**Product**
A benchtop four-axis glue dispensing machine. One needle serves two work tables, each of which feeds in and out on its own.

**Who needs it and why**
- Workshops that glue leather cases and loudspeaker cloth by hand, with uneven beads.
- One operator should load one table while the other is being glued.

**Goals and targets**
- 600 machines a year, at a middle price.
- Parts up to 180 × 130 mm, and 80 mm high with their fixture.
- Working travel: 500 mm across, 300 mm front to back, 100 mm in height.
- Speed: 800 mm/s level, 350 mm/s upright.
- Payload: 10 kg on each table, 5 kg on the tool mount.
- Repeats a position within 0.05 mm.
- Two shifts a day.

**Limits**
- At most 900 mm wide, 750 mm deep and 700 mm high, hoses and mains plug included.
- At most 55 kg, so that two people can lift it.
- Single-phase 220 V, rated at 350 W.

**Surroundings and safety**
- Indoor bench, with leather dust and dripping glue.
- One emergency stop takes power from the drives, shuts off the glue and keeps the tool from falling.

**Must fit**
- Customers' fixtures: M4 threads on a 40 mm grid.
- Needles with a Luer lock to ISO 80369-7.
- Shop air at 5 to 6 bar; glue from the customer's pot at up to 4 bar.
- Mains cord with an IEC C13 connector; teach pendant with a nine-pin D-sub plug.

**How we make it**
We have saws, machining centres, lathes, laser cutting, folding, welding and an assembly hall. Suppliers provide extrusions, castings, mouldings, springs, coatings, circuit boards and standard motion, air and electrical parts.

## Design

**Two tables under one needle**

A 180 × 130 mm part gets a 200 × 150 mm table. Two such tables, 100 mm apart, take up exactly the 500 mm of cross travel. At its front end a table's rear edge lies 95 mm ahead of the glue valve, which leaves room to load it while the other is worked, once there are guards.

Three load cases follow. A loaded table moves about 11.4 kg: 10 kg of work and an estimated 1.4 kg of table and slide. The cross axis moves about 10.3 kg, with the upright axis and a 5 kg tool. The upright slide carries about 6.4 kg, or 63 N.

**A bridge, not an arm**

An arm on one column would leave one side open. But a beam held at one end sags 16 times as far under a load at its tip as the same beam, resting on both ends, sags under that load at its middle (PL³/3EI against PL³/48EI). The needle would then sit at a different height over each table. I choose a fixed bridge: a 100 × 86 mm hollow beam between two 30 × 90 mm columns.

The travel sets the beam's length: 500 mm, plus a 117 mm carriage, plus a 20 mm buffer and 1.5 mm of gap at each end, makes 660 mm. The columns stand outside the base, so they take nothing from that width.

**Belts for 800 mm/s**

A ball screw of 10 mm lead would have to turn at 4,800 rpm, where a stepper has little torque left. A 20-tooth pulley on a 3 mm pitch belt moves 60 mm a turn, so the motor runs at 800 rpm. The price is stiffness. At 6,400 steps a turn, one step is 0.0094 mm, which leaves room within 0.05 mm for stretch and friction.

Each table and the cross axis has a NEMA 23 motor of 1.3 N m holding torque. I count on 65 N at the belt, which is 0.62 N m on the 9.55 mm pitch radius. That gives 65/11.4 = 5.7 m/s², and full speed after 56 mm.

All four axes share one belt section, idler, fork and clamp. The idler's fork has 8 mm of stroke, which takes up 16 mm of belt.

**A table axis that sheds glue**

A slot in the top cover would let drips fall on the rails. Here the cover is closed, and the slide's wings leave through 8 mm slots in the sides, with 1 mm of air above and below. Size 12 rails keep bed and cover 32 mm high; size 15 would lift the slide 3 mm. The motor hangs under the rear of the bed, inside the base.

With 10 kg at a table's corner, the worst block sees about 180 N at rest: 25 N of direct load, 96 N from the 100 mm side lever over rails 52 mm apart, and 56 N from the 75 mm lever over blocks 67 mm apart. It is rated at 2.84 kN.

The cross axis has two size 15 rails 60 mm apart. With the tool's weight 60 mm ahead of its plate, the overhang is about 12 N m, or 100 N on each of four blocks rated at 4.61 kN. The upright slide has one such rail, with two blocks 74 mm apart. There the same tool makes 49 N × 0.113 m = 5.5 N m, or 75 N a block.

**Holding the tool up**

The short upright motor can give about 0.43 N m on the move. Straight onto the belt pulley that is 45 N, too little for 63 N. A 20 to 40 tooth belt stage makes it 90 N, at 700 rpm for 350 mm/s. An extension spring takes off 7.5 to 26 N over the travel, least at the top. There 34.5 N is left to accelerate 6.4 kg, or 5.4 m/s².

A spring-applied brake on the motor holds 0.75 × 2/0.00955 = 157 N at the slide. It closes whenever its current fails.

**Twelve sections, then plate and sheet**

At 600 machines a year, long parts with the same features all along suit extrusion. Twelve 6063 sections carry the rail shoulders, belt beds and screw bosses in their shape; the saw and a few milling cuts do the rest. Rail seats are skimmed in one holding, so that paired rails lie in one plane. The left and right columns share a section, and so do the side members, turned end for end.

The base plate is 10 mm 6061 with large windows. In steel it would weigh 10 kg more (1.93 dm³ × 5.15 kg/dm³) and use up the mass margin. Tables and tool plate are milled from 6061 plate. Forks, clamps and stops are milled from bar: at four to eight a machine, a casting tool has little to spread over, and the eyes and threads would still need cutting. Panels, tray and air box are laser-cut steel, mostly 1.5 mm, folded and powder-coated.

Motors, rails, pulleys, drivers, controller, glue valve and air parts are bought.

**Electrics in a drawer**

Between tray and base plate there are 87 mm of height, enough for the supplies, four drivers and the controller. A separate cabinet would take bench space and add cables. The tray runs as a drawer in lips of the side members.

The stop button's first contact cuts the contactor ahead of the 36 V motor supply, the air solenoid and the brake. Its second tells the controller.

Motor, brake and sensor leads of the upright axis run through a drag chain of 38 mm radius on top of the beam. The glue hose and two air tubes hang in free loops, so that a clogged hose comes off without opening the chain.

The valve's 12 mm air piston shuts with 113 mm² × 0.5 MPa = 57 N. Glue at 4 bar lifts its 4 mm rod with only 5 N. But without air even that would open it, so a spring presses on the piston with 20 N, which leaves 15 N for the friction of the seals. Air still opens the valve, with 100 mm² × 0.5 MPa = 50 N against the 24 N of the spring at full stroke.

**Assembly and service**

1. Side members and base plate are dowelled and bolted; deck cover and feet follow.
2. Each table axis is built on the bench, belt clamped, then lowered onto dowels.
3. The left column goes up, then the beam, built the same way, and last the right column.
4. The upright drive, chain, valve and air box go on.
5. The front panel is fitted, the wired tray slides in, and the rear panel closes the base.

For service, four screws at the rear free the tray. It draws out forward on slack leads; the buttons are unplugged after a hand's breadth.

**Check against the brief**

- Volume: not shown yet. The processes are chosen for 600 a year, but the hours per machine are to be worked out against our capacity.
- Price: not costed; parts and labour are to be added up before release.
- Part size: met; tables are 200 × 150 mm, and the needle lifts 100 mm above them.
- Loading during gluing: missed. The room is there, with 95 mm between table and valve, but hands are not guarded.
- Travel: met, 500 × 300 × 100 mm; the needle just reaches the table tops.
- Speed: the gearing allows it; motor torque at 700 to 800 rpm is to be tested.
- Payload: met at rest by rails and brake; the twist on the single upright rail when the cross axis starts is to be tested.
- Repeatability: to be tested.
- Two shifts: guide loads are low; the motor lead's life in the chain, bent at under eight times its diameter, is to be tested.
- Size: without guards, depth and height are within the limits, 680 mm with the mains cord's bend and 630 mm with hoses; with guards, both are to be checked. The machine itself is about 800 mm wide, but at the right end of travel the hose loops may hang out to about 890 mm, so the width with hoses is to be tested.
- Mass: to be checked with the guards and slide brake; the first estimate was 45 kg, and a sum over the pieces without them comes to 48.5 kg, still to be weighed.
- Power: to be tested. All axes at full force and speed do 188 W of work and the 24 V side takes about 20 W, which leaves 142 W for losses.
- Drips and dust: falling drips met by closed tops; dust, and glue that runs down a cover's side, can still enter the side slots, and are to be tested. Dust can also reach the electrics through the tray's open vents and the fan; a filter isn't in the model yet, and the cooling with one is to be worked out.
- Emergency stop: missed. The tool is held only while both belts are whole, 157 N against 63 N. The glue valve shuts by air, and without air by its spring if the seals drag with less than 15 N, which is to be tested. Charge left in the motor supply can feed the drives briefly, so stopping time is to be tested.
- Fixtures, needles, air, glue, mains and pendant: met, by M4 threads 40 mm apart, a Luer lock to ISO 80369-7, a glue valve rated at 6 bar that 5 bar opens, a C14 inlet and a DE-9 socket.

Two weak spots stay open. The motors run open loop, so lost steps show only at the next homing; encoders, or a homing check between parts, are to be worked out before release. Rubber buffers are the only far limits; whether they stop a loaded table at full speed, with its 3.6 J, is to be tested. 
Two more things must change before release, and the model that follows has neither of them yet. Their room, and their share of the 6.5 kg left, are to be worked out.

- The brake acts through two belts; if one breaks, the tool falls. A spring-applied brake must hold the slide itself whenever the drives are off. Where it grips is to be worked out: the blocks run to within 7 mm of the rail's ends, and the belt anchor lies in the gap between them.
- The tables have no guard, and move towards the operator. Guards must keep hands from the moving tables and head, and still let one table be loaded, with its drive cut off, while the other is glued. The gates, their switches and a cut-off for each table are to be worked out, as one contactor feeds all four drives.

design.py (build123d, millimetres) builds the pieces and their assembly, and ends with product, the parts list, where each made piece names the folder of its shop programs. Its other words: bodies: what moves as one, the first standing still; joins: how the copies of a body hold; joints: a tree, each at 0 in the pose drawn; loops: pins that close a linkage; couples: gears, screws, belts and cables; springs: their two ends; cables: drawn only; order: each copy with the way it comes from, and how far; show: about six seconds of the product at work; carries: the load of its use; yearly: how many are made in a year; spec: the ratings, loads, sizes and flows of such a product; drives: what moves each axis; tools: tool points with their payload. Part 1 of 4:

FILE: design.py
"""Four-axis glue dispenser with two tables: a fixed bridge carries X and Z, and Y1 and Y2 run beneath it."""

import math

from build123d import *


def grid(xs, ys, zs):
    return [(x, y, z) for x in xs for y in ys for z in zs]


def both(size, about=0):
    return (about - size, about + size)


def row(count, pitch, about=0):
    return [about + (k - (count - 1) / 2) * pitch for k in range(count)]


UP, DOWN, LEFT, RIGHT, FRONT, BACK = (0, 0, 1), (0, 0, -1), (-1, 0, 0), (1, 0, 0), (0, -1, 0), (0, 1, 0)

# Threads (ISO 261), clearance holes (ISO 273), counterbores, and the holes of self-clinching nuts
PITCH = {3: 0.5, 4: 0.7, 5: 0.8, 6: 1, 8: 1.25}
TAP_DRILL = {3: 2.5, 4: 3.3, 5: 4.2, 6: 5, 8: 6.8}
CLEAR = {3: 3.4, 4: 4.5, 5: 5.5, 6: 6.6, 8: 9}
SINK = {3: 6.5, 4: 8, 5: 10, 6: 11}
CLINCH = {3: 4.2, 4: 5.4}
DRILL_POINT, REAMER_ROOM = 140, 0.55
SHEET, THIN_SHEET, BEND_R = 1.5, 1.2, 1.5
BEND = SHEET + BEND_R
EDGE = 0.5  # chamfer on handled plates, and lead-in of the motor pilots
TIGHT = 0.01  # press fit of the bearings' outer rings
BUSH_D, BUSH_BORE, BUSH_L = 10, 3.4, 8  # slit rubber bushes for the thin leads, in holes that pass their plugs
DOWEL_D, DOWEL_L, DOWEL_OUT, DOWEL_PLAY, DOWEL_SLOT = 4, 12, 4, 0.02, 6.5  # pressed into one piece; the other has a reamed hole and a slot
SHOULDER_W, SHOULDER_H, SLIDE_SHOULDER = 3, 2, 1  # datum edges of each axis' master rail and of its blocks
LEAD_PLUG, MOTOR_PLUG, PLUG_IN, MOTOR_SOCKET = (4, 8, 9), (8, 12, 8), 3, 2  # keyed plugs: thickness, width and free length

# Base: x from the middle, y from the deck's front seam, z from the bench
BASE_W, BASE_D, DECK = 660, 500, 120
FOOT_D, FOOT_H, FOOT_Y = 25, 20, (35, 465)
FLOOR = FOOT_H + SHEET
SIDE_W, SIDE_H, SIDE_L = 30, DECK - FLOOR, BASE_D - SHEET
SIDE_WALL, SIDE_OUTER, SIDE_SOLE, SIDE_TOP = 3, 8, 9, 11
SLOT_AT, SLOT_W, SLOT_LIP, SLOT_ROOM, SLOT_DEPTH = 19, 8, 2.5, 14, 7.5  # T-slot along the top
SIDE_LINES = (32, 54, 84)
LINE_W, LINE_DEPTH = 1.2, 0.5
LEDGE_W, LEDGE_T, LEDGE_Y = 15, 5, (40, 180, 320, 460)
SOLE_AT, LEDGE_DOWEL = 16.5, 410
RUNNER_W, RUNNER_T, RUNNER_LIP, RUNNER_PLAY = 10, 3, 6, 0.5  # the tray runs in the side members as a drawer
SIDE_END_SCREWS = ((13, 4.5), (6, 93))
PLATE_W, PLATE_D, PLATE_T = BASE_W - 2 * SIDE_W, 497, 10
DECK_GAP, SEAT_DEPTH = 0.3, 0.3  # the Y beds stand clear of the deck cover, on seats milled into the base plate
PLATE_Z = DECK - DECK_GAP - THIN_SHEET - PLATE_T
DECK_STUD_Y = (130, 350)  # under the Y beds
PLATE_WINDOWS = ((0, 140), (-247, 54), (247, 54))  # middle and width
PLATE_WINDOW_Y, PLATE_WINDOW_L = (140, 355), 185
ANGLE, ANGLE_T, ANGLE_L, ANGLE_X, ANGLE_HOLE = 25, 3, 560, (-250, -85, 85, 250), 14  # front rail
NOSE_Y, NOSE_FLAT, NOSE_Z, NOSE_SLOPE, NOSE_R = -72, -18, 68.5, 30, 4
NOSE_RETURN, NOSE_FLANGE = 12, 34
BUTTON_X, STOP_X, BUTTON_DOWN = (-148, 120, 170, 270), 220, 32
BUTTON_HOLE, STOP_HOLE = 19.2, 16.2
TRAY_W, TRAY_FRONT, TRAY_H = 652, -67, 48.2
TRAY_LIP_W, TRAY_LIP_H, TRAY_LIP_X, TRAY_LIP_Z = 560, 17, (-220, -75, 75, 200), 10.5
DSUB_X, ROCKER_X, SOCKET_Z = -244, 225, 44
DSUB_PITCH, DSUB_CUT, ROCKER_CUT = 25, (19.4, 11), (30.2, 22.2)  # DE-9 shell of IEC 60807-3
REAR_LIP = 11
INLET_X, INLET_CUT, INLET_RIM, INLET_TAB = 250, (27.5, 32), (31, 36), (44, 46)  # IEC 60320 C14 with fuse, on the tray's rear lip
FAN_Z, FAN_PITCH, VENT_W, VENT_PITCH = 70, 50, 4, 7
TRAY_VENTS, TRAY_VENT_L, TRAY_VENT_Y = 24, 40, 30
CABLE_HOLE, CABLE_BORE, CABLE_Y, CABLE_Z = 22, 18, 435, 72  # from the left column into the base

# Electrics on the tray
MOTOR_SUPPLY, MOTOR_SUPPLY_HOLES = (190, 270), (25, 75)  # screws may enter 4
LOGIC_SUPPLY, LOGIC_SUPPLY_HOLES = (190, 72), (31, 37)  # screws may enter 2
DRIVER_X, DRIVER_Y, DRIVER_HOLES = (-235, -145, -55, 35), 325, 56
CONTROLLER, CONTROLLER_HOLES = (-165, 120), (85, 35)
STRIP, STRIP_HOLES = (30, 225), 36
BOARD, BOARD_SIZE, BOARD_HOLES, BOARD_LIFT = (30, 135), (90, 64, 1.6), (40, 27), 8
BOARD_PLUGS = {"supply": (22, -22), "contactor": (8, 24), "brake": (25, 24), "controller": (-22, -24), "stop": (0, -24), "solenoid": (-26, 24), "fan": (-12, 24)}
CONTACTOR, CONTACTOR_HOLES = (212, 420), (21, 25.5)
CLIP_X, CLIP_Y, CLIP_HOLE, MAINS_LANES = 280, (40, 170, 370), 14, (286, 282, 274, 278)
WIRE_Z, LEAD_Z, COIL_LANE = NOSE_Z - 3.5, 51, (184, 380)  # the tray's own wires and leads pass under the front panel as it draws out
EARTH, FRAME_EARTH, REAR_EARTH, EARTH_BAR, EARTH_BAR_HOLES = (276, 470), (262, 472), (210, 80), (258, 250), 42
TAG_T, EARTH_NUT_H, EARTH_WASHER_T = 0.8, 4.6, 0.5

# Bridge
COLUMN_W, COLUMN_D, COLUMN_Y, BRIDGE_TOP = 30, 90, 390, 482
COLUMN_INNER, COLUMN_OUTER, COLUMN_WALL, COLUMN_BOSS = 6, 5, 3, (11, 9)
COLUMN_LINE, CAP_T, CAP_SCREW = 11, 1.5, (23.5, 5)
COLUMN_BOLT_Y, COLUMN_BOLT_Z = (408, 462), (42, 97)
COLUMN_DOWEL_Z, BEAM_DOWEL = (36, 100), (425.5, 29)
BEAM_H, BEAM_FRONT, BEAM_BACK = 100, 398, 484
BEAM_Z = BRIDGE_TOP - BEAM_H / 2
BEAM_WALL, BEAM_REAR, BEAM_BOSS, BEAM_BOLT_Y, BEAM_BOLT = 3, 4, 12, (427, 462), 42
BEAM_LINES, BEAM_LINE_W = (414, 432, 450, 472), 5
BEAM_CABLE = (444, 394)
X_COVER_H, X_COVER_T, X_COVER_EDGE, X_COVER_FLAT, X_COVER_SCREW = 83, 5, 3.5, 50, (353, 16)
X_WINDOW, X_HOOD, X_HOOD_X, X_HOOD_SCREW = (100, 60), (100, 72, 27), -284, (28, 44)

# Belt drive, alike on all four axes. Its own frame: x from the drive pulley to the idler, z out of the bed, origin in the belt's middle plane
BELT_PITCH, BELT_W, BELT_BACK, BELT_LAND, BELT_TOOTH = 3, 15, 0.8, 0.38, 1.15  # HTD 3M
TEETH, PULLEY_FLANGE, PULLEY_PLAY, HUB_D, HUB_L, SHAFT_D, SHAFT_FLAT = 20, 1.2, 1.3, 16, 7.5, 8, 3.5
PITCH_R = TEETH * BELT_PITCH / (2 * math.pi)
PULLEY_HALF = (BELT_W + PULLEY_PLAY) / 2 + PULLEY_FLANGE
BED, RAIL_SEAT, WEB, SLIDE, MOTOR_FACE = -8.5, -11.5, 5, 4.5, -19.5  # levels of belt bed, size 15 rail seat, slide's underside and motor flange
BED_HALF, PULLEY_HOLE = 13, 25
MOTOR_SIDE, MOTOR_HOLES, MOTOR_PILOT, MOTOR_FLANGE, LONG_MOTOR, SHORT_MOTOR = 56.4, 47.14, 38.1, 5, 76, 56  # NEMA 23
PILOT_HOLE = 38.2
FORK_W, FORK_ARM, FORK_NOSE, FORK_THROAT, FORK_BACK, IDLER_CORE = 12, 3, 5, 13, 23, 19.5
FORK_GAP = IDLER_CORE / 2 + 0.1
AXLE_D, AXLE_PLAY, AXLE_HEAD, AXLE_PRESS, AXLE_LEAD, AXLE_L = 5, 0.02, 6, 0.04, 0.3, 25.5
TENSION_SLACK, TENSION_PULL, TENSION_T, TENSION_H, TENSION_SCREW, TENSION_SINK = 2.5, 5.5, 7, 14, 8.5, 2.5  # the idler has 8 of stroke, or 16 of belt
TENSION_AT, TENSION_GRIP = FORK_BACK + TENSION_PULL, 11.5
FORK_SLOT = TENSION_AT + 2.5  # the slot's round corners lie under the tension block, clear of the fork at full pull
CLAMP_L, CLAMP_TOP, CLAMP_SCREW, CLAMP_SCREW_Z, CLAMP_HEEL, SQUEEZE = 31, 15, 7, 11, 1.5, 0.1
CLAMP_FACE = round(PITCH_R + BELT_BACK - SQUEEZE, 2)
GROOVES, GROOVE_W, GROOVE_DEPTH = 10, 2.3, 1.25  # five teeth of each belt end
ANCHOR_T, ANCHOR_REACH, ANCHOR_SCREW, ANCHOR_SEAT, ANCHOR_FLANGE, ANCHOR_GRIP = 7, 28, (8, 22.5), 9, 8, 3
CLAMP_WINDOW, CLAMP_WINDOW_AT, CHANNEL_W = (37, 23), 6.5, 25
FLAG_REACH, SENSOR_AHEAD, SENSOR_SCREW, SENSOR_TAB = 29, 28, (7, 3.5), 3.5  # the sensor's foot points away from the clamp
# The slides meet their buffers end-on. A pair takes 3.8 J, a loaded table at full speed, in 7.2; blocks, clamp and flag have room for gap and stroke.
BUFFER_D, BUFFER_L, BUFFER_STUD, BUFFER_GAP, BUFFER_AT = 15, 20, 8, 1.5, 7.5
STOP_BLOCK, STOP_BLOCK_SCREW, BLOCK_GRIP = (14, 20, 20.5), 6, 7
# Miniature guides: rail width, height, hole pitch; block height, gap, width, length, steel length, holes along and across
GUIDE = {12: (12, 8, 25, 13, 3, 27, 34.7, 21.7, 15, 20), 15: (15, 10, 40, 16, 4, 32, 42.1, 26.7, 20, 25)}
RAIL_SINK = 4.5
BLOCK_AT = {12: 33.5, 15: 37}

# Y units
Y_X, Y_W, Y_H, Y_L, Y_END_T = 150, 120, 32, 484, 3
Y_TRAVEL, Y_FRONT, TABLE_Y = 300, 93, (99, 93)
Y_MOTOR, Y_SPAN, Y_RAIL, Y_RAIL_L = 450, 411, 26, 420
Y_UNDER = BED - WEB
Y_WALL, Y_WALL_H, Y_COVER_T, Y_SKIRT, Y_BOSS = 2.5, 16, 2, 8, 7
Y_LOW_SCREW, Y_TOP_SCREW = (45, 10.5), (56.5, 28)
Y_HOLD, Y_HOLD_Y = 53, (30, 240, 450)
Y_FOOT, Y_FOOT_H, Y_DOWEL, Y_STOP = (30, 10), DECK_GAP + THIN_SHEET + SEAT_DEPTH, 10, 30.5
MOUNT, MOUNT_SCREW, Y_WINDOW, Y_WINDOW_Y = (60, 86), (10, 37), (89, 76), 443
SADDLE_L, SADDLE_W, SADDLE_POST = 104, 142, 10
SADDLE_T, SADDLE_WING, SADDLE_HALF, SADDLE_CHANNEL = 11, 6, 51, 10
TABLE_W, TABLE_D, TABLE_T, TABLE_R, TABLE_Z = 200, 150, 10, 5, 162
TABLE_GRID, TABLE_SCREW, TABLE_DOWEL, TABLE_DOWEL_D = 40, (66, 30), (30, 65), 6

# X axis
HEAD_X, X_TRAVEL = -243, 500
X_MOTOR, X_BELT_Y, X_SPAN, X_RAIL, X_RAIL_L = -300, 410, 594, 30, 635
SLIDE_T, SLIDE_CHANNEL = 14, 14  # X carriage and Z slider
CARRIAGE_L, CARRIAGE_HALF, CARRIAGE_ARM, CARRIAGE_WING, CARRIAGE_SCREW = 117, 46, 7, 5.5, (20, 46)

# Z unit
Z_W, Z_FRONT, Z_BACK, Z_LOW, Z_HIGH, Z_END_T, Z_TRAVEL = 100, 320, 380, 300, 580, 8, 100
Z_DROP = 85
Z_WALL, Z_REAR, Z_LIP, Z_LINES = 3, 6, (6, 7), (335, 365)
Z_SHAFT, Z_BELT_Y, Z_BELT_X, Z_SPAN, Z_RAIL_L = 552, 340, 25, 216, 230
Z_MOTOR, BIG_TEETH, STAGE_W, STAGE_Z, STAGE_TEETH, STAGE_TAKE_UP = (20.5, -19), 40, 9, -23.5, 63, 1  # 2 to 1 belt stage
BIG_FACE, BIG_HUB, Z_SHAFT_TURN = 10, (20, 5), 54  # both set screws of the large pulley face the housing's open top, beside the belt
BIG_SCREWS = -(BIG_FACE + BIG_HUB[1]) / 2
BRAKE_D, BRAKE_L, BRAKE_PLUG = 47, 32, 26  # on the back of the Z motor
Z_BUFFER_L, Z_BUFFER_AT, Z_BUFFER_POST = 10, 12.5, 40  # takes the loaded head's 0.8 J in 3.5
Z_BEARING_D, Z_BEARING_W, Z_BEARING_FLANGE, Z_SHAFT_L, Z_SHAFT_HEAD = 16, 5, 1, 58, (10.5, 2)  # F688
Z_END_SCREWS = ((47, 323.5), (47, 353.5))
Z_COVER_W, Z_COVER_Y, Z_COVER_D, Z_COVER_T, Z_COVER_FLAT, Z_COVER_FALL, Z_COVER_SCREW = 81, 301, 9, 2.5, 50, 1, 12
SLIDER_Z, SLIDER_ENDS, SLIDER_HALF, SLIDER_POST, SLIDER_WING = 456, (-57.5, 59.5), 43, 10, 7
SLIDER_POSTS = (-39, 82)  # they reach below the slider's body, and pass the end plate's tongue
SPRING_X, SPRING_TOP, SPRING_LOW, SPRING_D, SPRING_WIRE, SPRING_COILS, SPRING_FREE, POST_D = -33, 560, 405, 12, 1.2, 90, 130, 6
SPRING_TENSION = 5  # N, wound into the close coils; the free length is taken inside the hooks
SPRING_L, SPRING_Y = SPRING_TOP - SPRING_LOW - POST_D, Z_BELT_Y - (RAIL_SEAT + SLIDE) / 2
Z_HOOD_X, Z_HOOD_Y, Z_HOOD_H, Z_HOOD_LAP, Z_HOOD_SCREWS = (-Z_W / 2 - SHEET, 42), 440, 84, 16, (-36, 22)
Z_HOOD_CABLES, Z_HOOD_EAR = (-30, 571), (Z_BACK - Z_REAR / 2, 518)
TOOL_W, TOOL_H, TOOL_T, TOOL_R, TOOL_Y, TOOL_Z, TOOL_SCREW, TOOL_PITCH, TOOL_SCREW_Z = 108, 200, 8, 5, 290, 400, 47, 35, 432
TOOL_HOLES = (320, 340, 360, 380)
VALVE_W, VALVE_Z, VALVE_SCREW, VALVE_LIFT = 21, 308, (7, 12), 2
VALVE_SPRING, VALVE_SPRING_Z = (9, 11), (68, 81)  # between piston and cylinder end: 20 N shut, 24 N open
BRACKET_T, BRACKET_H, VALVE_DOWELS, VALVE_SINK = 6, 80, (20, 62), 1.5  # two dowels pass from tool plate to valve
LUER_TIP, LUER_D, LUER_L, LUER_TAPER, LUER_MOUTH, LUER_COLLAR = -15.1, 4, 7.5, 0.06, 4.3, -13  # Luer lock, ISO 80369-7
LUER_THREAD, LUER_CREST, LUER_HUB, LUER_LUG = 8, 7, 6.7, (7.8, 3, 1)
LUER_SEAT = LUER_TIP + (LUER_MOUTH - LUER_D) / LUER_TAPER
VALVE_Y = TOOL_Y - BRACKET_T - VALVE_W / 2
AIR_PORTS, GLUE_PORT, ELBOW_OUT, ELBOW_REACH, ELBOW_SWIVEL, NEEDLE_TIP = (55, 78), 5, 13, 18, 50, -51

# Drag chain, 15 x 30 inside, radius 38
LINK, LINK_H, LINK_W, LINK_BEND, LINK_STOP = 25, 20, 40, 36, 41
CHAIN_X, CHAIN_Y, CHAIN_RUN, CHAIN_LOOP = -207, 462, 10, 5
CHAIN_FOOT, CHAIN_SCREWS, CHAIN_HOLE_X, CHAIN_HOLE, CHAIN_LEADS = 0.5, (19, 31), -268, (32, 24), 6
CHAIN_Z = BRIDGE_TOP + CHAIN_FOOT + LINK_H / 2
CHAIN_RISE = LINK / math.tan(math.radians(LINK_BEND / 2))
SHELF_Z = CHAIN_Z + CHAIN_RISE - LINK_H / 2 - CHAIN_FOOT
SHELF_X, SHELF_D, SHELF_H, SHELF_T, SHELF_SCREWS, SHELF_DROP = (-4, 36), 42, 38, 2.5, (15, 29), 16
SHELF_END, SHELF_NOTCH, SHELF_LEG = 25, 8, 8

# Air box: x from the column's outer face, y from its front, z from its underside
BOX_W, BOX_D, BOX_H, BOX_Z = 78, 110, 204, 279
BOX_MID = -41
GAUGE_Z, THROTTLE_Z, REGULATOR_Z = 156, 104, 52
GAUGE_HOLE, THROTTLE_HOLE, REGULATOR_HOLE, UNION_HOLE = 40.5, 12.2, 30.5, 12.2
TOP_UNIONS = ((-56, 52), (-28, 46))
BRANCH_L, BRANCH_PITCH = 14, 10
REAR_UNIONS = ((-64, 130), (-64, 85))  # air inlet, and air for the glue pot
BOX_SCREW_Y, BOX_SCREW_Z, BOX_CABLE = (30, 70), (20, 180), (55, 36)
SOLENOID, SOLENOID_HOLES, SOLENOID_LIFT = (72, 112), 8, 6
LID_LIP, LID_SCREW_X, LID_SCREW_Y = 17, -68, (20, 90)


# ---------------------------------------------------------------- features

FEATURES = []  # hole and pocket table, from which the machining programs are written


def block(xs, ys, zs, mode=Mode.ADD):
    with Locations((sum(xs) / 2, sum(ys) / 2, sum(zs) / 2)):
        Box(abs(xs[1] - xs[0]), abs(ys[1] - ys[0]), abs(zs[1] - zs[0]), mode=mode)


def patch(xs, ys, mode=Mode.ADD, r=0):
    with Locations((sum(xs) / 2, sum(ys) / 2)):
        if r:
            RectangleRounded(abs(xs[1] - xs[0]), abs(ys[1] - ys[0]), r, mode=mode)
        else:
            Rectangle(abs(xs[1] - xs[0]), abs(ys[1] - ys[0]), mode=mode)


def facing(at, way):
    return Plane(at, x_dir=BACK if abs(way[0]) == 1 else RIGHT, z_dir=way)


def rods(points, way, d, length, mode=Mode.ADD):
    with Locations(*[facing(at, way).location for at in points]):
        Cylinder(d / 2, length, align=(Align.CENTER, Align.CENTER, Align.MIN), mode=mode)


def cones(points, way, start, d, angle):
    with Locations(*[facing(at, way).offset(start).location for at in points]):
        Cone(d / 2, 0, d / 2 / math.tan(math.radians(angle / 2)), align=(Align.CENTER, Align.CENTER, Align.MIN), mode=Mode.SUBTRACT)


def holes(points, way, d, depth, counterbore=None, countersink=None, reamed=False, blind=False):
    """Holes through a wall, or blind and reamed; a counterbore is (diameter, depth)."""
    rods(points, way, d, depth, Mode.SUBTRACT)
    if counterbore:
        rods(points, way, *counterbore, Mode.SUBTRACT)
    if countersink:
        cones(points, way, 0, countersink, 90)
    if blind:
        rods(points, way, round(d - 0.2, 1), depth + REAMER_ROOM, Mode.SUBTRACT)
        cones(points, way, depth + REAMER_ROOM, round(d - 0.2, 1), DRILL_POINT)
    FEATURES.append(dict(kind="hole", points=points, way=way, d=d, depth=depth, counterbore=counterbore, countersink=countersink, reamed=reamed, blind=blind, drilled=depth + REAMER_ROOM))


def tapped(points, way, m, depth, blind=False):
    rods(points, way, m, depth, Mode.SUBTRACT)
    drilled = depth + 3 * PITCH[m]
    if blind:
        rods(points, way, TAP_DRILL[m], drilled, Mode.SUBTRACT)
        cones(points, way, drilled, TAP_DRILL[m], DRILL_POINT)
    FEATURES.append(dict(kind="thread", points=points, way=way, d=m, depth=depth, drilled=drilled, blind=blind))


def pockets(points, way, size, r, depth, through=True, lead_in=0):
    """Milled windows and pockets with corners of radius r; they are round where r is half their size."""
    with BuildSketch(*[facing(at, way) for at in points]) as outline:
        if 2 * r == size[0] == size[1]:
            Circle(r)
        else:
            RectangleRounded(*size, r)
    extrude(outline.sketch, depth, dir=way, mode=Mode.SUBTRACT)
    if lead_in:
        with Locations(*[facing(at, way).location for at in points]):
            Cone(r + lead_in, r, lead_in, align=(Align.CENTER, Align.CENTER, Align.MIN), mode=Mode.SUBTRACT)
    FEATURES.append(dict(kind="pocket", points=points, way=way, size=size, r=r, depth=depth, through=through, lead_in=lead_in))


def dowel_seats(points, way, depth=DOWEL_L - DOWEL_OUT, blind=True):
    holes(points, way, DOWEL_D - 2 * TIGHT, depth, reamed=True, blind=blind)


def dowel_holes(points, way, depth, blind=False):
    """A reamed hole that locates, and a slot that points at it and clocks."""
    size, line = (DOWEL_SLOT, DOWEL_D + DOWEL_PLAY), Vector(points[1]) - Vector(points[0])
    holes(points[:1], way, size[1], depth, reamed=True, blind=blind)
    pockets(points[1:], way, size if abs(line.dot(facing(points[0], way).x_dir)) > 1 else size[::-1], DOWEL_D / 2, depth, through=not blind)


def profile(section, xs):
    """A length of an extruded section, along x."""
    extrude(Plane.YZ.offset(xs[0]) * section, xs[1] - xs[0], dir=RIGHT)


def folded(plane, corners, span, radii=None, thickness=SHEET):
    """Sheet bent along a line of corners in the plane, with its metal on the line's left, over a span along the plane's normal."""
    line = [Vector(c) for c in corners]
    ways = [(b - a).normalized() for a, b in zip(line, line[1:])]
    sides = [Vector(-w.Y, w.X) for w in ways]
    inner = [p + (a + b) * (thickness / (1 + a.dot(b))) for p, a, b in zip(line, sides[:1] + sides, sides + sides[-1:])]
    with BuildSketch() as section:
        Polygon(*line, *inner[::-1], align=None)
        for k in range(1, len(line) - 1):
            r = radii[k - 1] if radii else BEND_R
            outside, inside = (line[k], inner[k]) if ways[k - 1].cross(ways[k]).Z > 0 else (inner[k], line[k])
            fillet(section.vertices().sort_by_distance(inside)[0], r)
            fillet(section.vertices().sort_by_distance(outside)[0], r + thickness)
    extrude(plane.offset(span[0]) * section.sketch, span[1] - span[0], dir=plane.z_dir)


def turned(*outline, mode=Mode.ADD):
    """A body of revolution about z, from (radius, z) corners."""
    with BuildSketch(Plane.XZ) as half:
        Polygon(*outline, align=None)
    revolve(half.sketch, Axis.Z, mode=mode)


def hexagon(flats, zs, mode=Mode.ADD):
    with BuildSketch(Plane.XY.offset(zs[0])) as outline:
        RegularPolygon(flats / 2, 6, major_radius=False)
    extrude(outline.sketch, zs[1] - zs[0], mode=mode)


def flutes(d, zs, count, width):
    with Locations((0, 0, sum(zs) / 2)):
        with PolarLocations(d / 2, count):
            Box(width, width, zs[1] - zs[0], mode=Mode.SUBTRACT)


def rail_holes(size, length, middle=0):
    pitch = GUIDE[size][2]
    return row((length - 12) // pitch + 1, pitch, middle)


def block_holes(size, rails, z):
    along, across = GUIDE[size][8:]
    return grid([x for at in both(BLOCK_AT[size]) for x in both(along / 2, at)], [y for at in rails for y in both(across / 2, at)], [z])


def motor_holes(z, middle=(0, 0)):
    return grid(both(MOTOR_HOLES / 2, middle[0]), both(MOTOR_HOLES / 2, middle[1]), [z])


def guide_seats(size, length, middle, rails, z, web):
    tapped(grid(rail_holes(size, length, middle), rails, [z]), DOWN, 3, web)


def shoulder(edge, way, zs, width=SHOULDER_W):
    """A datum edge in a section, with its metal on that side."""
    patch((edge, edge + way * width), zs)


def belt_seats(span, home, toward, web, y=0):
    """The idler's window, the slot that guides its fork, and the holes of tension block and home sensor."""
    pockets([(span + (TENSION_PULL - TENSION_SLACK) / 2, y, BED)], DOWN, (PULLEY_HOLE + TENSION_PULL + TENSION_SLACK, PULLEY_HOLE), 5.5, web)
    pockets([(span + FORK_SLOT / 2, y, BED)], DOWN, (FORK_SLOT, FORK_W + 0.4), 3.2, web)
    tapped(grid([span + TENSION_AT + TENSION_T / 2], both(TENSION_SCREW, y), [BED]), DOWN, 3, web)
    sensor = home + toward * SENSOR_AHEAD
    tapped(grid([sensor + toward * SENSOR_SCREW[0]], both(SENSOR_SCREW[1], y), [BED]), DOWN, 3, web)
    holes([(sensor, y, BED)], DOWN, BUSH_D, web)


def clamp_seat(thickness, y=0, side=1):
    """A slide's window, which comes down over the belt clamp, and the seat of its anchor in the underside."""
    top, low = SLIDE + thickness, SLIDE - SLIDE_SHOULDER
    pockets([(0, y + side * CLAMP_WINDOW_AT, top)], DOWN, CLAMP_WINDOW, 3.2, thickness)
    pockets([(0, y + side * (ANCHOR_REACH + 2 - CLAMP_WINDOW[1] / 2), low)], UP, CLAMP_WINDOW, 3.2, ANCHOR_SEAT - low, through=False)
    holes(grid(both(ANCHOR_SCREW[0]), [y + side * ANCHOR_SCREW[1]], [top]), DOWN, CLEAR[3], top - ANCHOR_SEAT, (SINK[3], top - ANCHOR_SEAT - ANCHOR_GRIP))


# ---------------------------------------------------------------- base

LEDGE_X = (PLATE_W - LEDGE_W) / 2
SOLE_X = PLATE_W / 2 + SOLE_AT
Y_HOLD_X = [x for at in both(Y_X) for x in both(Y_HOLD, at)]
Y_SENSOR = Y_FRONT - SENSOR_AHEAD
Y_DOWEL_Y = (Y_HOLD_Y[0] + Y_DOWEL, Y_HOLD_Y[-1] - Y_DOWEL)
Y_DOWELS = grid(both(Y_X, -Y_HOLD), Y_DOWEL_Y, [PLATE_T - SEAT_DEPTH])
DECK_STUDS = grid(both(Y_X), DECK_STUD_Y, [0])
COLUMN_MID = COLUMN_Y + COLUMN_D / 2


def side_section(hand):
    """Across from the inner face outward, and up from the sole."""
    with BuildSketch() as section:
        patch((0, SIDE_W), (0, SIDE_H), r=1)
        patch((-LEDGE_W, 1), (PLATE_Z - FLOOR - LEDGE_T, PLATE_Z - FLOOR))
        patch((0, RUNNER_T), (-SHEET - RUNNER_T, 1))
        patch((-RUNNER_W, RUNNER_T), (-SHEET - RUNNER_T, -SHEET))
        patch((-RUNNER_LIP, 1), (RUNNER_PLAY, RUNNER_T))
        patch((SIDE_WALL, SIDE_W - SIDE_OUTER), (SIDE_SOLE, SIDE_H - SIDE_TOP), Mode.SUBTRACT, 2)
        patch(both(SLOT_W / 2, SLOT_AT), (SIDE_H - SLOT_DEPTH, SIDE_H), Mode.SUBTRACT)
        patch(both(SLOT_ROOM / 2, SLOT_AT), (SIDE_H - SLOT_DEPTH, SIDE_H - SLOT_LIP), Mode.SUBTRACT, 1)
        for z in SIDE_LINES:
            patch(both(LINE_DEPTH, SIDE_W), both(LINE_W / 2, z), Mode.SUBTRACT)
    return section.sketch if hand > 0 else mirror(section.sketch, Plane.YZ)


def side_member(hand):
    """Runs along x from the deck's front seam; hand is 1 on the left and -1 on the right."""
    section, inward = side_section(hand), (0, -hand, 0)
    with BuildPart() as member:
        profile(section, (0, SIDE_L))
        holes(grid(LEDGE_Y, [-hand * LEDGE_W / 2], [PLATE_Z - FLOOR]), DOWN, CLEAR[6], LEDGE_T)
        tapped(grid(COLUMN_BOLT_Y, [hand * SIDE_W], [z - FLOOR for z in COLUMN_BOLT_Z]), inward, 6, SIDE_OUTER)
        tapped(grid(FOOT_Y, [hand * SOLE_AT], [0]), UP, 8, SIDE_SOLE)
        dowel_seats([(LEDGE_DOWEL, -hand * LEDGE_W / 2, PLATE_Z - FLOOR)], DOWN, LEDGE_T, blind=False)
        dowel_seats(grid([COLUMN_MID], [hand * SIDE_W], [z - FLOOR for z in COLUMN_DOWEL_Z]), inward, SIDE_OUTER, blind=False)
        tapped([(SIDE_L, hand * y, z) for y, z in SIDE_END_SCREWS], LEFT, 4, 8, blind=True)
        if hand > 0:
            pockets([(CABLE_Y, SIDE_W, CABLE_Z - FLOOR)], inward, (CABLE_HOLE, CABLE_HOLE), CABLE_HOLE / 2, SIDE_W)
    return member.part


def make_left_side_member():
    return side_member(1)


def make_right_side_member():
    return side_member(-1)


def base_plate_outline(stock=0):
    with BuildSketch() as outline:
        patch(both(PLATE_W / 2 + stock), (-stock, PLATE_D + stock))
        for x in both(Y_X):
            patch(both(Y_WINDOW[0] / 2, x), both(Y_WINDOW[1] / 2, Y_WINDOW_Y), Mode.SUBTRACT, 5)
        for x, width in PLATE_WINDOWS:
            for y in PLATE_WINDOW_Y:
                patch(both(width / 2, x), both(PLATE_WINDOW_L / 2, y), Mode.SUBTRACT, 12)
    return outline.sketch


def make_base_plate():
    with BuildPart() as plate:
        extrude(base_plate_outline(), PLATE_T)
        pockets(grid(Y_HOLD_X, Y_HOLD_Y, [PLATE_T]), DOWN, (Y_FOOT[1] + 4, Y_FOOT[0] + 6), 3.2, SEAT_DEPTH, through=False)
        dowel_seats(Y_DOWELS, DOWN, DOWEL_L / 2)
        pockets(grid(both(LEDGE_X), [LEDGE_DOWEL], [PLATE_T]), DOWN, (DOWEL_SLOT, DOWEL_D + DOWEL_PLAY), DOWEL_D / 2, PLATE_T)
        tapped(grid(both(LEDGE_X), LEDGE_Y, [PLATE_T]), DOWN, 6, PLATE_T)
        tapped(grid(Y_HOLD_X, Y_HOLD_Y, [PLATE_T]) + grid(ANGLE_X, [ANGLE_HOLE], [PLATE_T]) + [(*FRAME_EARTH, PLATE_T)], DOWN, 4, PLATE_T)
        holes(DECK_STUDS, UP, CLEAR[5], PLATE_T)
        holes(grid(both(Y_X), [Y_SENSOR], [PLATE_T]), DOWN, BUSH_D, PLATE_T)
    return plate.part


def make_deck_cover():
    with BuildPart() as deck:
        with BuildSketch():
            patch(both(PLATE_W / 2 - 0.4), (0, PLATE_D))
            for x in both(Y_X):
                patch(both(Y_WINDOW[0] / 2, x), both(Y_WINDOW[1] / 2, Y_WINDOW_Y), Mode.SUBTRACT, 5)
            for x, y, _ in grid(Y_HOLD_X, Y_HOLD_Y, [0]):
                patch(both(Y_FOOT[1] / 2 + 1, x), both(Y_FOOT[0] / 2 + 1, y), Mode.SUBTRACT, 1)
        extrude(amount=THIN_SHEET)
        holes(DECK_STUDS, UP, 4, THIN_SHEET)
        holes(grid(both(Y_X), [Y_SENSOR], [0]), UP, SINK[6], THIN_SHEET)
    return deck.part


def front_rail_section():
    with BuildSketch() as section:
        patch((0, ANGLE), (-ANGLE_T, 0))
        patch((0, ANGLE_T), (-ANGLE, 0))
    return section.sketch


def make_front_rail():
    with BuildPart() as rail:
        profile(front_rail_section(), both(ANGLE_L / 2))
        holes(grid(ANGLE_X, [ANGLE_HOLE], [0]), DOWN, CLEAR[4], ANGLE_T)
        holes(grid(ANGLE_X, [0], [-ANGLE_HOLE]), BACK, 5, ANGLE_T)
    return rail.part


NOSE_DROP = (NOSE_FLAT - NOSE_Y) * math.tan(math.radians(NOSE_SLOPE))
NOSE = [(0, 0), (NOSE_FLAT, 0), (NOSE_Y, -NOSE_DROP), (NOSE_Y, NOSE_Z - DECK)]
SLOPE = Pos(0, NOSE_FLAT, 0) * Rot(NOSE_SLOPE, 0, 0) * Pos(0, -BUTTON_DOWN, 0)  # the line of the buttons


def make_front_panel():
    with BuildPart() as panel:
        folded(Plane.YZ, [(0, -NOSE_FLANGE), *NOSE, (NOSE_Y + NOSE_RETURN, NOSE_Z - DECK)], both(BASE_W / 2 - SHEET), (BEND_R, NOSE_R, NOSE_R, BEND_R))
        with Locations(*[SLOPE * Pos(x, 0, 0) for x in BUTTON_X]):
            Cylinder(BUTTON_HOLE / 2, 3 * SHEET, mode=Mode.SUBTRACT)
        with Locations(SLOPE * Pos(STOP_X, 0, 0)):
            Cylinder(STOP_HOLE / 2, 3 * SHEET, mode=Mode.SUBTRACT)
        holes(grid(ANGLE_X, [0], [PLATE_Z - ANGLE_HOLE - DECK]), FRONT, CLINCH[4], SHEET)
    return panel.part


def make_panel_cheek():
    with BuildPart() as cheek:
        with BuildSketch() as outline:
            Polygon(*NOSE, (0, NOSE_Z - DECK), align=None)
            for corner, r in zip(NOSE, (BEND_R, NOSE_R, NOSE_R, BEND_R)):
                fillet(outline.vertices().sort_by_distance((*corner, 0))[0], r + SHEET)
        extrude(amount=SHEET)
    return cheek.part


def around(middle, half, z):
    return grid(both(half[0], middle[0]), both(half[1], middle[1]), [z])


DRIVER_SCREWS = grid(DRIVER_X, both(DRIVER_HOLES, DRIVER_Y), [0])
CONTACTOR_SCREWS = around(CONTACTOR, CONTACTOR_HOLES, 0)[1:3]
CASE_SCREWS = (DRIVER_SCREWS + around(CONTROLLER, CONTROLLER_HOLES, 0) + grid(both(STRIP_HOLES, STRIP[0]), [STRIP[1]], [0]) + CONTACTOR_SCREWS
               + grid([EARTH_BAR[0]], both(EARTH_BAR_HOLES, EARTH_BAR[1]), [0]) + grid([CLIP_X - CLIP_HOLE], CLIP_Y, [0]))


def make_tray():
    half = TRAY_W / 2
    with BuildPart() as tray:
        folded(Plane.YZ, [(TRAY_FRONT, TRAY_H), (TRAY_FRONT, 0), (-0.3, 0)], both(half - BEND - SHEET))
        block(both(half), (TRAY_FRONT, TRAY_FRONT + SHEET), (BEND + 1, TRAY_H))
        folded(Plane.XZ, [(-half, TRAY_H), (-half, 0), (half, 0), (half, TRAY_H)], (0.3, -TRAY_FRONT - BEND - SHEET))
        for x in both(half - SHEET / 2):
            block(both(SHEET / 2, x), (TRAY_FRONT + SHEET + 0.5, -1), (BEND + 1, TRAY_H))
        block(both(PLATE_W / 2 - RUNNER_PLAY), (-0.3, SIDE_L - BEND - SHEET), (0, SHEET))
        folded(Plane.YZ, [(SIDE_L - TRAY_LIP_H, 0), (SIDE_L, 0), (SIDE_L, TRAY_LIP_H)], both(TRAY_LIP_W / 2))
        level = SOCKET_Z - FOOT_H
        pockets([(DSUB_X, TRAY_FRONT, level)], BACK, DSUB_CUT, 2, SHEET)
        holes(grid(both(DSUB_PITCH / 2, DSUB_X), [TRAY_FRONT], [level]), BACK, 3.1, SHEET)
        block(both(ROCKER_CUT[0] / 2, ROCKER_X), both(SHEET, TRAY_FRONT), both(ROCKER_CUT[1] / 2, level), Mode.SUBTRACT)
        block(both(INLET_TAB[0] / 2, INLET_X), (SIDE_L - SHEET, SIDE_L), (TRAY_LIP_H, INLET_TAB[1]))
        block(both(INLET_CUT[0] / 2, INLET_X), both(SHEET, SIDE_L), both(INLET_CUT[1] / 2, level), Mode.SUBTRACT)
        holes(around(MOTOR_SUPPLY, MOTOR_SUPPLY_HOLES, 0), UP, 5, SHEET)
        holes(around(LOGIC_SUPPLY, LOGIC_SUPPLY_HOLES, 0), UP, CLEAR[3], SHEET)
        holes(CASE_SCREWS + around(BOARD, BOARD_HOLES, 0), UP, CLINCH[3], SHEET)
        holes([(*EARTH, 0)], UP, 4, SHEET)
        holes(grid(TRAY_LIP_X, [SIDE_L], [TRAY_LIP_Z]), FRONT, CLINCH[4], SHEET)
        with BuildSketch():
            with Locations(*[(x, TRAY_VENT_Y) for x in row(TRAY_VENTS, VENT_PITCH)]):
                SlotOverall(TRAY_VENT_L, VENT_W, rotation=90)
        extrude(amount=SHEET, mode=Mode.SUBTRACT)
    return tray.part


REAR_SCREWS = [(side * (PLATE_W / 2 + x), 0, FLOOR + z - DECK) for side in both(1) for x, z in SIDE_END_SCREWS] + grid(TRAY_LIP_X, [0], [FOOT_H + TRAY_LIP_Z - DECK])
FAN_SCREWS = grid(both(FAN_PITCH / 2), [0], both(FAN_PITCH / 2, FAN_Z - DECK))


def make_rear_panel():
    with BuildPart() as panel:
        folded(Plane.YZ, [(0, FOOT_H - DECK), (0, BEND), (-REAR_LIP, BEND)], both(BASE_W / 2))
        holes(REAR_SCREWS, FRONT, CLEAR[5], SHEET)
        holes(FAN_SCREWS, FRONT, CLEAR[4], SHEET)
        holes([(REAR_EARTH[0], 0, REAR_EARTH[1] - DECK)], FRONT, 4, SHEET)
        block(both(INLET_RIM[0] / 2 + 1, INLET_X), both(SHEET), both(INLET_RIM[1] / 2 + 1, SOCKET_Z - DECK), Mode.SUBTRACT)
        with BuildSketch(Plane.XZ):
            for x in row(7, VENT_PITCH):
                with Locations((x, FAN_Z - DECK)):
                    SlotOverall(round(2 * math.sqrt(28**2 - x**2)), VENT_W, rotation=90)
        extrude(amount=SHEET, mode=Mode.SUBTRACT)
    return panel.part


# ---------------------------------------------------------------- belt drive


def make_idler_fork():
    half = FORK_GAP + FORK_ARM
    with BuildPart() as fork:
        block((-FORK_NOSE, FORK_BACK), both(FORK_W / 2), both(half))
        pockets([(0, FORK_W / 2, 0)], FRONT, (2 * FORK_THROAT, 2 * FORK_GAP), 2.6, FORK_W)
        holes([(0, 0, half)], DOWN, AXLE_HEAD, FORK_ARM, countersink=AXLE_HEAD + 0.6, reamed=True)
        holes([(0, 0, half)], DOWN, AXLE_D, 2 * half, reamed=True)
        tapped([(FORK_BACK, 0, 0)], LEFT, 4, FORK_BACK - FORK_THROAT)
    return fork.part


def make_idler_axle():
    head, r = (AXLE_HEAD + AXLE_PRESS) / 2, (AXLE_D - AXLE_PLAY) / 2
    with BuildPart() as axle:
        turned((0, 0), (head, 0), (head, FORK_ARM - AXLE_LEAD), (head - AXLE_LEAD, FORK_ARM), (r, FORK_ARM), (r, AXLE_L - EDGE), (r - EDGE, AXLE_L), (0, AXLE_L))
    return axle.part


def make_stop_block():
    with BuildPart() as stop:
        block(both(STOP_BLOCK[0] / 2), both(STOP_BLOCK[1] / 2), (0, STOP_BLOCK[2]))
        holes(grid([0], both(STOP_BLOCK_SCREW), [STOP_BLOCK[2]]), DOWN, CLEAR[4], STOP_BLOCK[2])
        tapped([(STOP_BLOCK[0] / 2, 0, BUFFER_AT - BED)], LEFT, 4, STOP_BLOCK[0])
    return stop.part


def make_tension_block():
    with BuildPart() as bar:
        block(both(TENSION_T / 2), both(BED_HALF), (0, TENSION_H))
        pockets(grid([0], both(BED_HALF), [TENSION_H]), DOWN, (14, 15.5), 3.2, TENSION_H - TENSION_GRIP, through=False)
        holes(grid([0], both(TENSION_SCREW), [TENSION_GRIP]), DOWN, CLEAR[3], TENSION_GRIP)
        holes([(TENSION_T / 2, 0, -BED)], LEFT, CLEAR[4], TENSION_T, (SINK[4], TENSION_SINK))
    return bar.part


def make_belt_anchor():
    back, step = CLAMP_FACE + ANCHOR_T, (CLAMP_L + 14, 16)
    with BuildPart() as anchor:
        block(both(CLAMP_L / 2), (CLAMP_FACE, ANCHOR_REACH), (-BELT_W / 2, CLAMP_TOP))
        pockets([(0, back + step[1] / 2, CLAMP_TOP)], DOWN, step, 5.5, CLAMP_TOP - ANCHOR_SEAT, through=False)
        pockets([(0, back + step[1] / 2, -BELT_W / 2)], UP, step, 5.5, BELT_W / 2 + ANCHOR_SEAT - ANCHOR_FLANGE, through=False)
        tapped(grid(both(ANCHOR_SCREW[0]), [ANCHOR_SCREW[1]], [ANCHOR_SEAT]), DOWN, 3, ANCHOR_FLANGE)
        tapped(grid(both(CLAMP_SCREW), [CLAMP_FACE], [CLAMP_SCREW_Z]), BACK, 3, ANCHOR_T)
    return anchor.part


def make_belt_jaw():
    land, heel, relief = round(PITCH_R - BELT_LAND, 2), CLAMP_TOP - CLAMP_HEEL, (CLAMP_L + 14, 28)
    with BuildPart() as jaw:
        block(both(CLAMP_L / 2), (THIN_SHEET / 2, CLAMP_FACE), (-BELT_W / 2, CLAMP_TOP))
        pockets([(0, CLAMP_FACE, heel - relief[1] / 2)], FRONT, relief, 5.5, CLAMP_FACE - land, through=False)
        pockets(grid(row(GROOVES, BELT_PITCH), [land], [0]), FRONT, (GROOVE_W, BELT_W + 2), 0.8, GROOVE_DEPTH, through=False)
        holes(grid(both(CLAMP_SCREW), [land], [CLAMP_SCREW_Z]), FRONT, CLEAR[3], land - THIN_SHEET / 2)
    return jaw.part


def make_home_flag():
    half = CLAMP_L / 2
    with BuildPart() as flag:
        with BuildSketch() as outline:
            Polygon((-half, SLIDE), (0, -2.5), (FLAG_REACH, -2.5), (FLAG_REACH, SLIDE), (half, SLIDE), (half, CLAMP_TOP), (-half, CLAMP_TOP), align=None)
            fillet(outline.vertices(), 1)
        extrude(amount=THIN_SHEET)
        holes(grid(both(CLAMP_SCREW), [CLAMP_SCREW_Z], [0]), UP, CLEAR[3], THIN_SHEET)
    return flag.part


# ---------------------------------------------------------------- Y units

Y_ENDS = (Y_MOTOR - Y_L + Y_END_T, Y_MOTOR - Y_END_T)
Y_MIDDLE = Y_MOTOR - Y_FRONT - Y_TRAVEL / 2
SADDLE_TOP = Y_UNDER + TABLE_Z - DECK
Y_STOPS = both((Y_TRAVEL + SADDLE_L + STOP_BLOCK[0]) / 2 + BUFFER_GAP + BUFFER_L, Y_MIDDLE)
Y_STOP_SCREWS = grid(Y_STOPS, [y for at in both(Y_STOP) for y in both(STOP_BLOCK_SCREW, at)], [BED])
Y_RAIL_EDGE, Y_BLOCK_EDGE = GUIDE[12][0] / 2 - Y_RAIL, -GUIDE[12][5] / 2 - Y_RAIL
TABLE_DOWELS = grid([0], both(TABLE_SCREW[0]), [SADDLE_TOP])


def y_bed_section():
    with BuildSketch() as section:
        patch((0, Y_W / 2), (Y_UNDER, BED))
        patch((Y_W / 2 - Y_WALL, Y_W / 2), (Y_UNDER, Y_UNDER + Y_WALL_H), r=0.8)
        patch(both(Y_BOSS / 2, Y_LOW_SCREW[0]), (Y_UNDER, Y_UNDER + Y_LOW_SCREW[1] + Y_BOSS / 2), r=2)
        patch(both(Y_FOOT[1] / 2, Y_HOLD), (Y_UNDER - Y_FOOT_H, Y_UNDER))
        mirror(about=Plane.YZ)
        shoulder(Y_RAIL_EDGE, 1, (BED, BED + SHOULDER_H))
    return section.sketch

def make_y_bed():
    with BuildPart() as bed:
        profile(y_bed_section(), Y_ENDS)
        feet, sole = sorted(Y_MOTOR - y for y in Y_HOLD_Y), Y_UNDER - Y_FOOT_H
        cuts = [Y_ENDS[0] - 7, *[x for at in feet for x in both(Y_FOOT[0] / 2, at)], Y_ENDS[1] + 11]
        for start, end in zip(cuts[::2], cuts[1::2]):  # of the two ribs, six feet are left
            pockets(grid([(start + end) / 2], both(Y_HOLD), [sole]), UP, (end - start, Y_FOOT[1] + 12), 5.5, Y_FOOT_H, through=False)
        dowel_holes(grid([Y_MOTOR - y for y in Y_DOWEL_Y], [-Y_HOLD], [sole]), UP, Y_FOOT_H + WEB)
        tapped(Y_STOP_SCREWS, DOWN, 4, WEB)
        guide_seats(12, Y_RAIL_L, Y_MIDDLE, both(Y_RAIL), BED, WEB)
        belt_seats(Y_SPAN, Y_MOTOR - Y_FRONT, 1, WEB)
        pockets([(0, 0, BED)], DOWN, (PULLEY_HOLE, PULLEY_HOLE), PULLEY_HOLE / 2, WEB)
        holes(grid(feet, both(Y_HOLD), [BED]) + around((0, 0), MOUNT_SCREW, BED), DOWN, CLEAR[4], WEB + Y_FOOT_H)
        for x, way in zip(Y_ENDS, (RIGHT, LEFT)):
            tapped(grid([x], both(Y_LOW_SCREW[0]), [Y_UNDER + Y_LOW_SCREW[1]]), way, 3, 6, blind=True)
    return bed.part


def y_cover_section():
    top = Y_UNDER + Y_H
    with BuildSketch() as section:
        patch(both(Y_W / 2), (top - Y_SKIRT, top), r=1)
        patch(both(Y_W / 2 - Y_BOSS), (top - 2 * Y_SKIRT, top - Y_COVER_T), Mode.SUBTRACT, 1)
    return section.sketch


def make_y_cover():
    with BuildPart() as cover:
        profile(y_cover_section(), Y_ENDS)
        for x, way in zip(Y_ENDS, (RIGHT, LEFT)):
            tapped(grid([x], both(Y_TOP_SCREW[0]), [Y_UNDER + Y_TOP_SCREW[1]]), way, 3, 6, blind=True)
    return cover.part


Y_END_SCREWS = [(side * x, y, Y_END_T) for side in both(1) for x, y in (Y_LOW_SCREW, Y_TOP_SCREW)]


def make_y_end_plate():
    with BuildPart() as plate:
        with BuildSketch():
            patch(both(Y_W / 2), (0.3, Y_H), r=1)
        extrude(amount=Y_END_T)
        holes(Y_END_SCREWS, DOWN, 3.5, Y_END_T)
    return plate.part


def make_y_motor_mount():
    thickness = Y_UNDER - MOTOR_FACE
    with BuildPart() as mount:
        with BuildSketch():
            RectangleRounded(*MOUNT, 6)
        extrude(amount=thickness)
        pockets([(0, 0, 0)], UP, (PILOT_HOLE, PILOT_HOLE), PILOT_HOLE / 2, thickness, lead_in=EDGE)
        tapped(motor_holes(thickness) + around((0, 0), MOUNT_SCREW, thickness), DOWN, 4, thickness)
    return mount.part


def y_saddle_section():
    wing = Y_UNDER + Y_WALL_H + 1
    with BuildSketch() as section:
        patch((0, SADDLE_HALF), (SLIDE, SLIDE + SADDLE_T))
        patch((SADDLE_HALF - SADDLE_WING, SADDLE_W / 2), (wing, wing + SADDLE_WING), r=0.8)
        patch((SADDLE_W / 2 - SADDLE_POST, SADDLE_W / 2), (wing, SADDLE_TOP), r=0.8)
        mirror(about=Plane.YZ)
        patch(both(CHANNEL_W / 2), (0, SADDLE_CHANNEL), Mode.SUBTRACT, 1)
        shoulder(Y_BLOCK_EDGE, -1, (SLIDE - SLIDE_SHOULDER, SLIDE), 2 * SHOULDER_W)
    return section.sketch


def make_y_saddle():
    top = SLIDE + SADDLE_T
    with BuildPart() as saddle:
        profile(y_saddle_section(), both(SADDLE_L / 2))
        holes(block_holes(12, both(Y_RAIL), top), DOWN, CLEAR[3], SADDLE_T, (SINK[3], SADDLE_T - BLOCK_GRIP))
        clamp_seat(SADDLE_T)
        pockets([(SADDLE_L / 2, 0, top)], DOWN, (32, FORK_W + 6), 3.2, top - SADDLE_CHANNEL)  # clears the idler fork
        dowel_seats(TABLE_DOWELS, DOWN)
        tapped(around((0, 0), TABLE_SCREW[::-1], SADDLE_TOP), DOWN, 5, 10, blind=True)
    return saddle.part


TABLE_SINK, TOOL_SINK = 5.5, 5


def make_table():
    with BuildPart() as table:
        with BuildSketch():
            RectangleRounded(TABLE_W, TABLE_D, TABLE_R)
        extrude(amount=TABLE_T)
        chamfer(table.edges().group_by(Axis.Z)[-1], EDGE)
        tapped(grid(row(5, TABLE_GRID), row(4, TABLE_GRID), [TABLE_T]), DOWN, 4, TABLE_T)
        holes(around((0, 0), TABLE_SCREW, TABLE_T), DOWN, CLEAR[5], TABLE_T, (SINK[5], TABLE_SINK))
        holes(around((0, 0), TABLE_DOWEL, TABLE_T), DOWN, TABLE_DOWEL_D, TABLE_T, countersink=TABLE_DOWEL_D + 2 * EDGE, reamed=True)
        dowel_holes(grid(both(TABLE_SCREW[0]), [0], [0]), UP, DOWEL_OUT + 0.5, blind=True)
    return table.part


# ---------------------------------------------------------------- bridge

COLUMN_L = BRIDGE_TOP - FLOOR


def column_section(hand):
    """Across from the front face to the rear, and from the inner face outward."""
    with BuildSketch() as hollow:
        patch((COLUMN_WALL, COLUMN_D - COLUMN_WALL), (COLUMN_INNER, COLUMN_W - COLUMN_BOSS[0]))
        patch((COLUMN_BOSS[1], COLUMN_D - COLUMN_BOSS[1]), (COLUMN_INNER, COLUMN_W - COLUMN_OUTER))
        fillet(hollow.vertices(), 1)
    with BuildSketch() as section:
        patch((0, COLUMN_D), (0, COLUMN_W), r=1)
        add(hollow.sketch, mode=Mode.SUBTRACT)
        for y, z, _ in grid((COLUMN_LINE, COLUMN_D - COLUMN_LINE), (0, COLUMN_W), [0]):
            patch(both(LINE_W / 2, y), both(LINE_DEPTH, z), Mode.SUBTRACT)
    return section.sketch if hand > 0 else mirror(section.sketch, Plane.YZ)


def column(hand):
    """Runs along x from its foot, with z outward; hand is 1 on the left and -1 on the right."""
    section = column_section(hand)

    def spots(ys, zs, level):
        return grid([z - FLOOR for z in zs], [hand * (y - COLUMN_Y) for y in ys], [level])

    with BuildPart() as post:
        profile(section, (0, COLUMN_L))
        for ys, zs in ((COLUMN_BOLT_Y, COLUMN_BOLT_Z), (BEAM_BOLT_Y, both(BEAM_BOLT, BEAM_Z))):
            holes(spots(ys, zs, COLUMN_W), DOWN, SINK[6], COLUMN_OUTER)
            holes(spots(ys, zs, COLUMN_INNER), DOWN, CLEAR[6], COLUMN_INNER)
        dowel_holes(spots([COLUMN_MID], COLUMN_DOWEL_Z, 0), UP, COLUMN_INNER)
        dowel_holes(spots(BEAM_DOWEL[:1], both(BEAM_DOWEL[1], BEAM_Z), 0), UP, COLUMN_INNER)
        tapped(spots([X_BELT_Y - BUFFER_AT], both(X_RAIL, BEAM_Z), 0), UP, 4, COLUMN_INNER)
        tapped(grid(both(X_COVER_SCREW[1], BEAM_Z - FLOOR), [0], [X_COVER_SCREW[0] - BASE_W / 2]), (0, hand, 0), 3, 6, blind=True)
        tapped(grid([COLUMN_L], (hand * CAP_SCREW[1], hand * (COLUMN_D - CAP_SCREW[1])), [CAP_SCREW[0]]), LEFT, 3, 6, blind=True)
        if hand > 0:
            pockets(spots([CABLE_Y], [CABLE_Z], 0), UP, (CABLE_HOLE, CABLE_HOLE), CABLE_HOLE / 2, COLUMN_INNER)
            pockets(spots([BEAM_CABLE[0]], [BEAM_CABLE[1]], 0), UP, (CABLE_HOLE, CABLE_HOLE), CABLE_HOLE / 2, COLUMN_INNER)
            tapped(spots([COLUMN_Y + y for y in BOX_SCREW_Y], [BOX_Z + z for z in BOX_SCREW_Z], COLUMN_W), DOWN, 4, COLUMN_OUTER)
            holes(spots([COLUMN_Y + BOX_CABLE[0]], [BOX_Z + BOX_CABLE[1]], COLUMN_W), DOWN, BUSH_D, COLUMN_OUTER)
        else:
            holes(spots([X_BELT_Y], [BEAM_Z], COLUMN_W), DOWN, CLEAR[6], COLUMN_W)  # a key reaches the X belt's tension screw
    return post.part


def make_left_column():
    return column(1)


def make_right_column():
    return column(-1)


CAP_SCREWS = grid([CAP_SCREW[0] - COLUMN_W / 2], both(COLUMN_D / 2 - CAP_SCREW[1]), [CAP_T])


def make_column_cap():
    with BuildPart() as cap:
        with BuildSketch():
            RectangleRounded(COLUMN_W, COLUMN_D, 1)
        extrude(amount=CAP_T)
        holes(CAP_SCREWS, DOWN, CLEAR[3], CAP_T)
    return cap.part


X_RAIL_EDGE, X_BLOCK_EDGE, X_HOME = -GUIDE[15][0] / 2 - X_RAIL, GUIDE[15][5] / 2 - X_RAIL, -X_TRAVEL / 2 - X_MOTOR
CARRIAGE_DOWELS = grid([0], both(CARRIAGE_SCREW[1]), [X_BELT_Y - Z_BACK])


def beam_dowels(x):
    return grid([x], both(BEAM_DOWEL[1]), [X_BELT_Y - BEAM_DOWEL[0]])


def beam_section():
    half, front, back = BEAM_H / 2, X_BELT_Y - BEAM_FRONT, X_BELT_Y - BEAM_BACK
    with BuildSketch() as hollow:
        patch(both(half - BEAM_WALL), (back + BEAM_REAR, MOTOR_FACE))
        for side, y, _ in grid(both(1), BEAM_BOLT_Y, [0]):
            patch((side * (BEAM_BOLT - BEAM_BOSS / 2), side * half), both(BEAM_BOSS / 2, X_BELT_Y - y), Mode.SUBTRACT)
        fillet(hollow.vertices(), 1.5)
    with BuildSketch() as section:
        patch(both(half), (back, front), r=1)
        patch(both(half - BEAM_WALL), (RAIL_SEAT, front + 2), Mode.SUBTRACT, 1)
        patch(both(BED_HALF), (RAIL_SEAT, BED))
        shoulder(X_RAIL_EDGE, -1, (RAIL_SEAT, RAIL_SEAT + SHOULDER_H))
        add(hollow.sketch, mode=Mode.SUBTRACT)
        patch(both(BED_HALF - 1), (MOTOR_FACE - 2, BED - WEB), Mode.SUBTRACT, 1)
        for y in BEAM_LINES:
            patch(both(LINE_DEPTH, half), both(BEAM_LINE_W / 2, X_BELT_Y - y), Mode.SUBTRACT)
    return section.sketch


def make_beam():
    ends, back = both(BASE_W / 2, -X_MOTOR), X_BELT_Y - BEAM_BACK
    boss = BEAM_H / 2 - BEAM_BOLT + BEAM_BOSS / 2
    with BuildPart() as beam:
        profile(beam_section(), ends)
        guide_seats(15, X_RAIL_L, -X_MOTOR, both(X_RAIL), RAIL_SEAT, RAIL_SEAT - MOTOR_FACE)
        belt_seats(X_SPAN, X_HOME, -1, RAIL_SEAT - MOTOR_FACE + BED - RAIL_SEAT)
        pockets([(0, 0, BED)], DOWN, (PULLEY_HOLE, PULLEY_HOLE), PULLEY_HOLE / 2, BED - MOTOR_FACE)
        tapped(motor_holes(RAIL_SEAT), DOWN, 4, RAIL_SEAT - MOTOR_FACE)
        pockets([(10, 0, back)], UP, X_WINDOW, 7.5, BEAM_REAR)
        pockets([(0, 0, MOTOR_FACE)], UP, (PILOT_HOLE, PILOT_HOLE), PILOT_HOLE / 2, 2, through=False, lead_in=EDGE)
        tapped(around((X_HOOD_X - X_MOTOR, 0), X_HOOD_SCREW, back), UP, 3, BEAM_REAR)
        pockets([(CHAIN_HOLE_X - X_MOTOR, BEAM_H / 2, X_BELT_Y - CHAIN_Y)], FRONT, CHAIN_HOLE, 5.5, boss)
        tapped(grid([CHAIN_X - x - X_MOTOR for x in CHAIN_SCREWS], [BEAM_H / 2], [X_BELT_Y - CHAIN_Y]), FRONT, 4, 8, blind=True)
        for x, way in zip(ends, (RIGHT, LEFT)):
            tapped(grid([x], both(BEAM_BOLT), [X_BELT_Y - y for y in BEAM_BOLT_Y]), way, 6, 12, blind=True)
            dowel_seats(beam_dowels(x), way)
    return beam.part


def beam_cover_section():
    with BuildSketch() as section:
        Polygon((0, 0), (X_COVER_H / 2, 0), (X_COVER_H / 2, X_COVER_EDGE), (X_COVER_FLAT / 2, X_COVER_T), (0, X_COVER_T), align=None)
        fillet(section.vertices().sort_by_distance((X_COVER_H / 2, X_COVER_EDGE, 0))[0], 2.5)
        mirror(about=Plane.YZ)
    return section.sketch


def make_beam_cover():
    with BuildPart() as cover:
        profile(beam_cover_section(), both(BASE_W / 2 + COLUMN_W - 1))
        holes(around((0, 0), X_COVER_SCREW, X_COVER_T), DOWN, 3.8, X_COVER_T)
    return cover.part
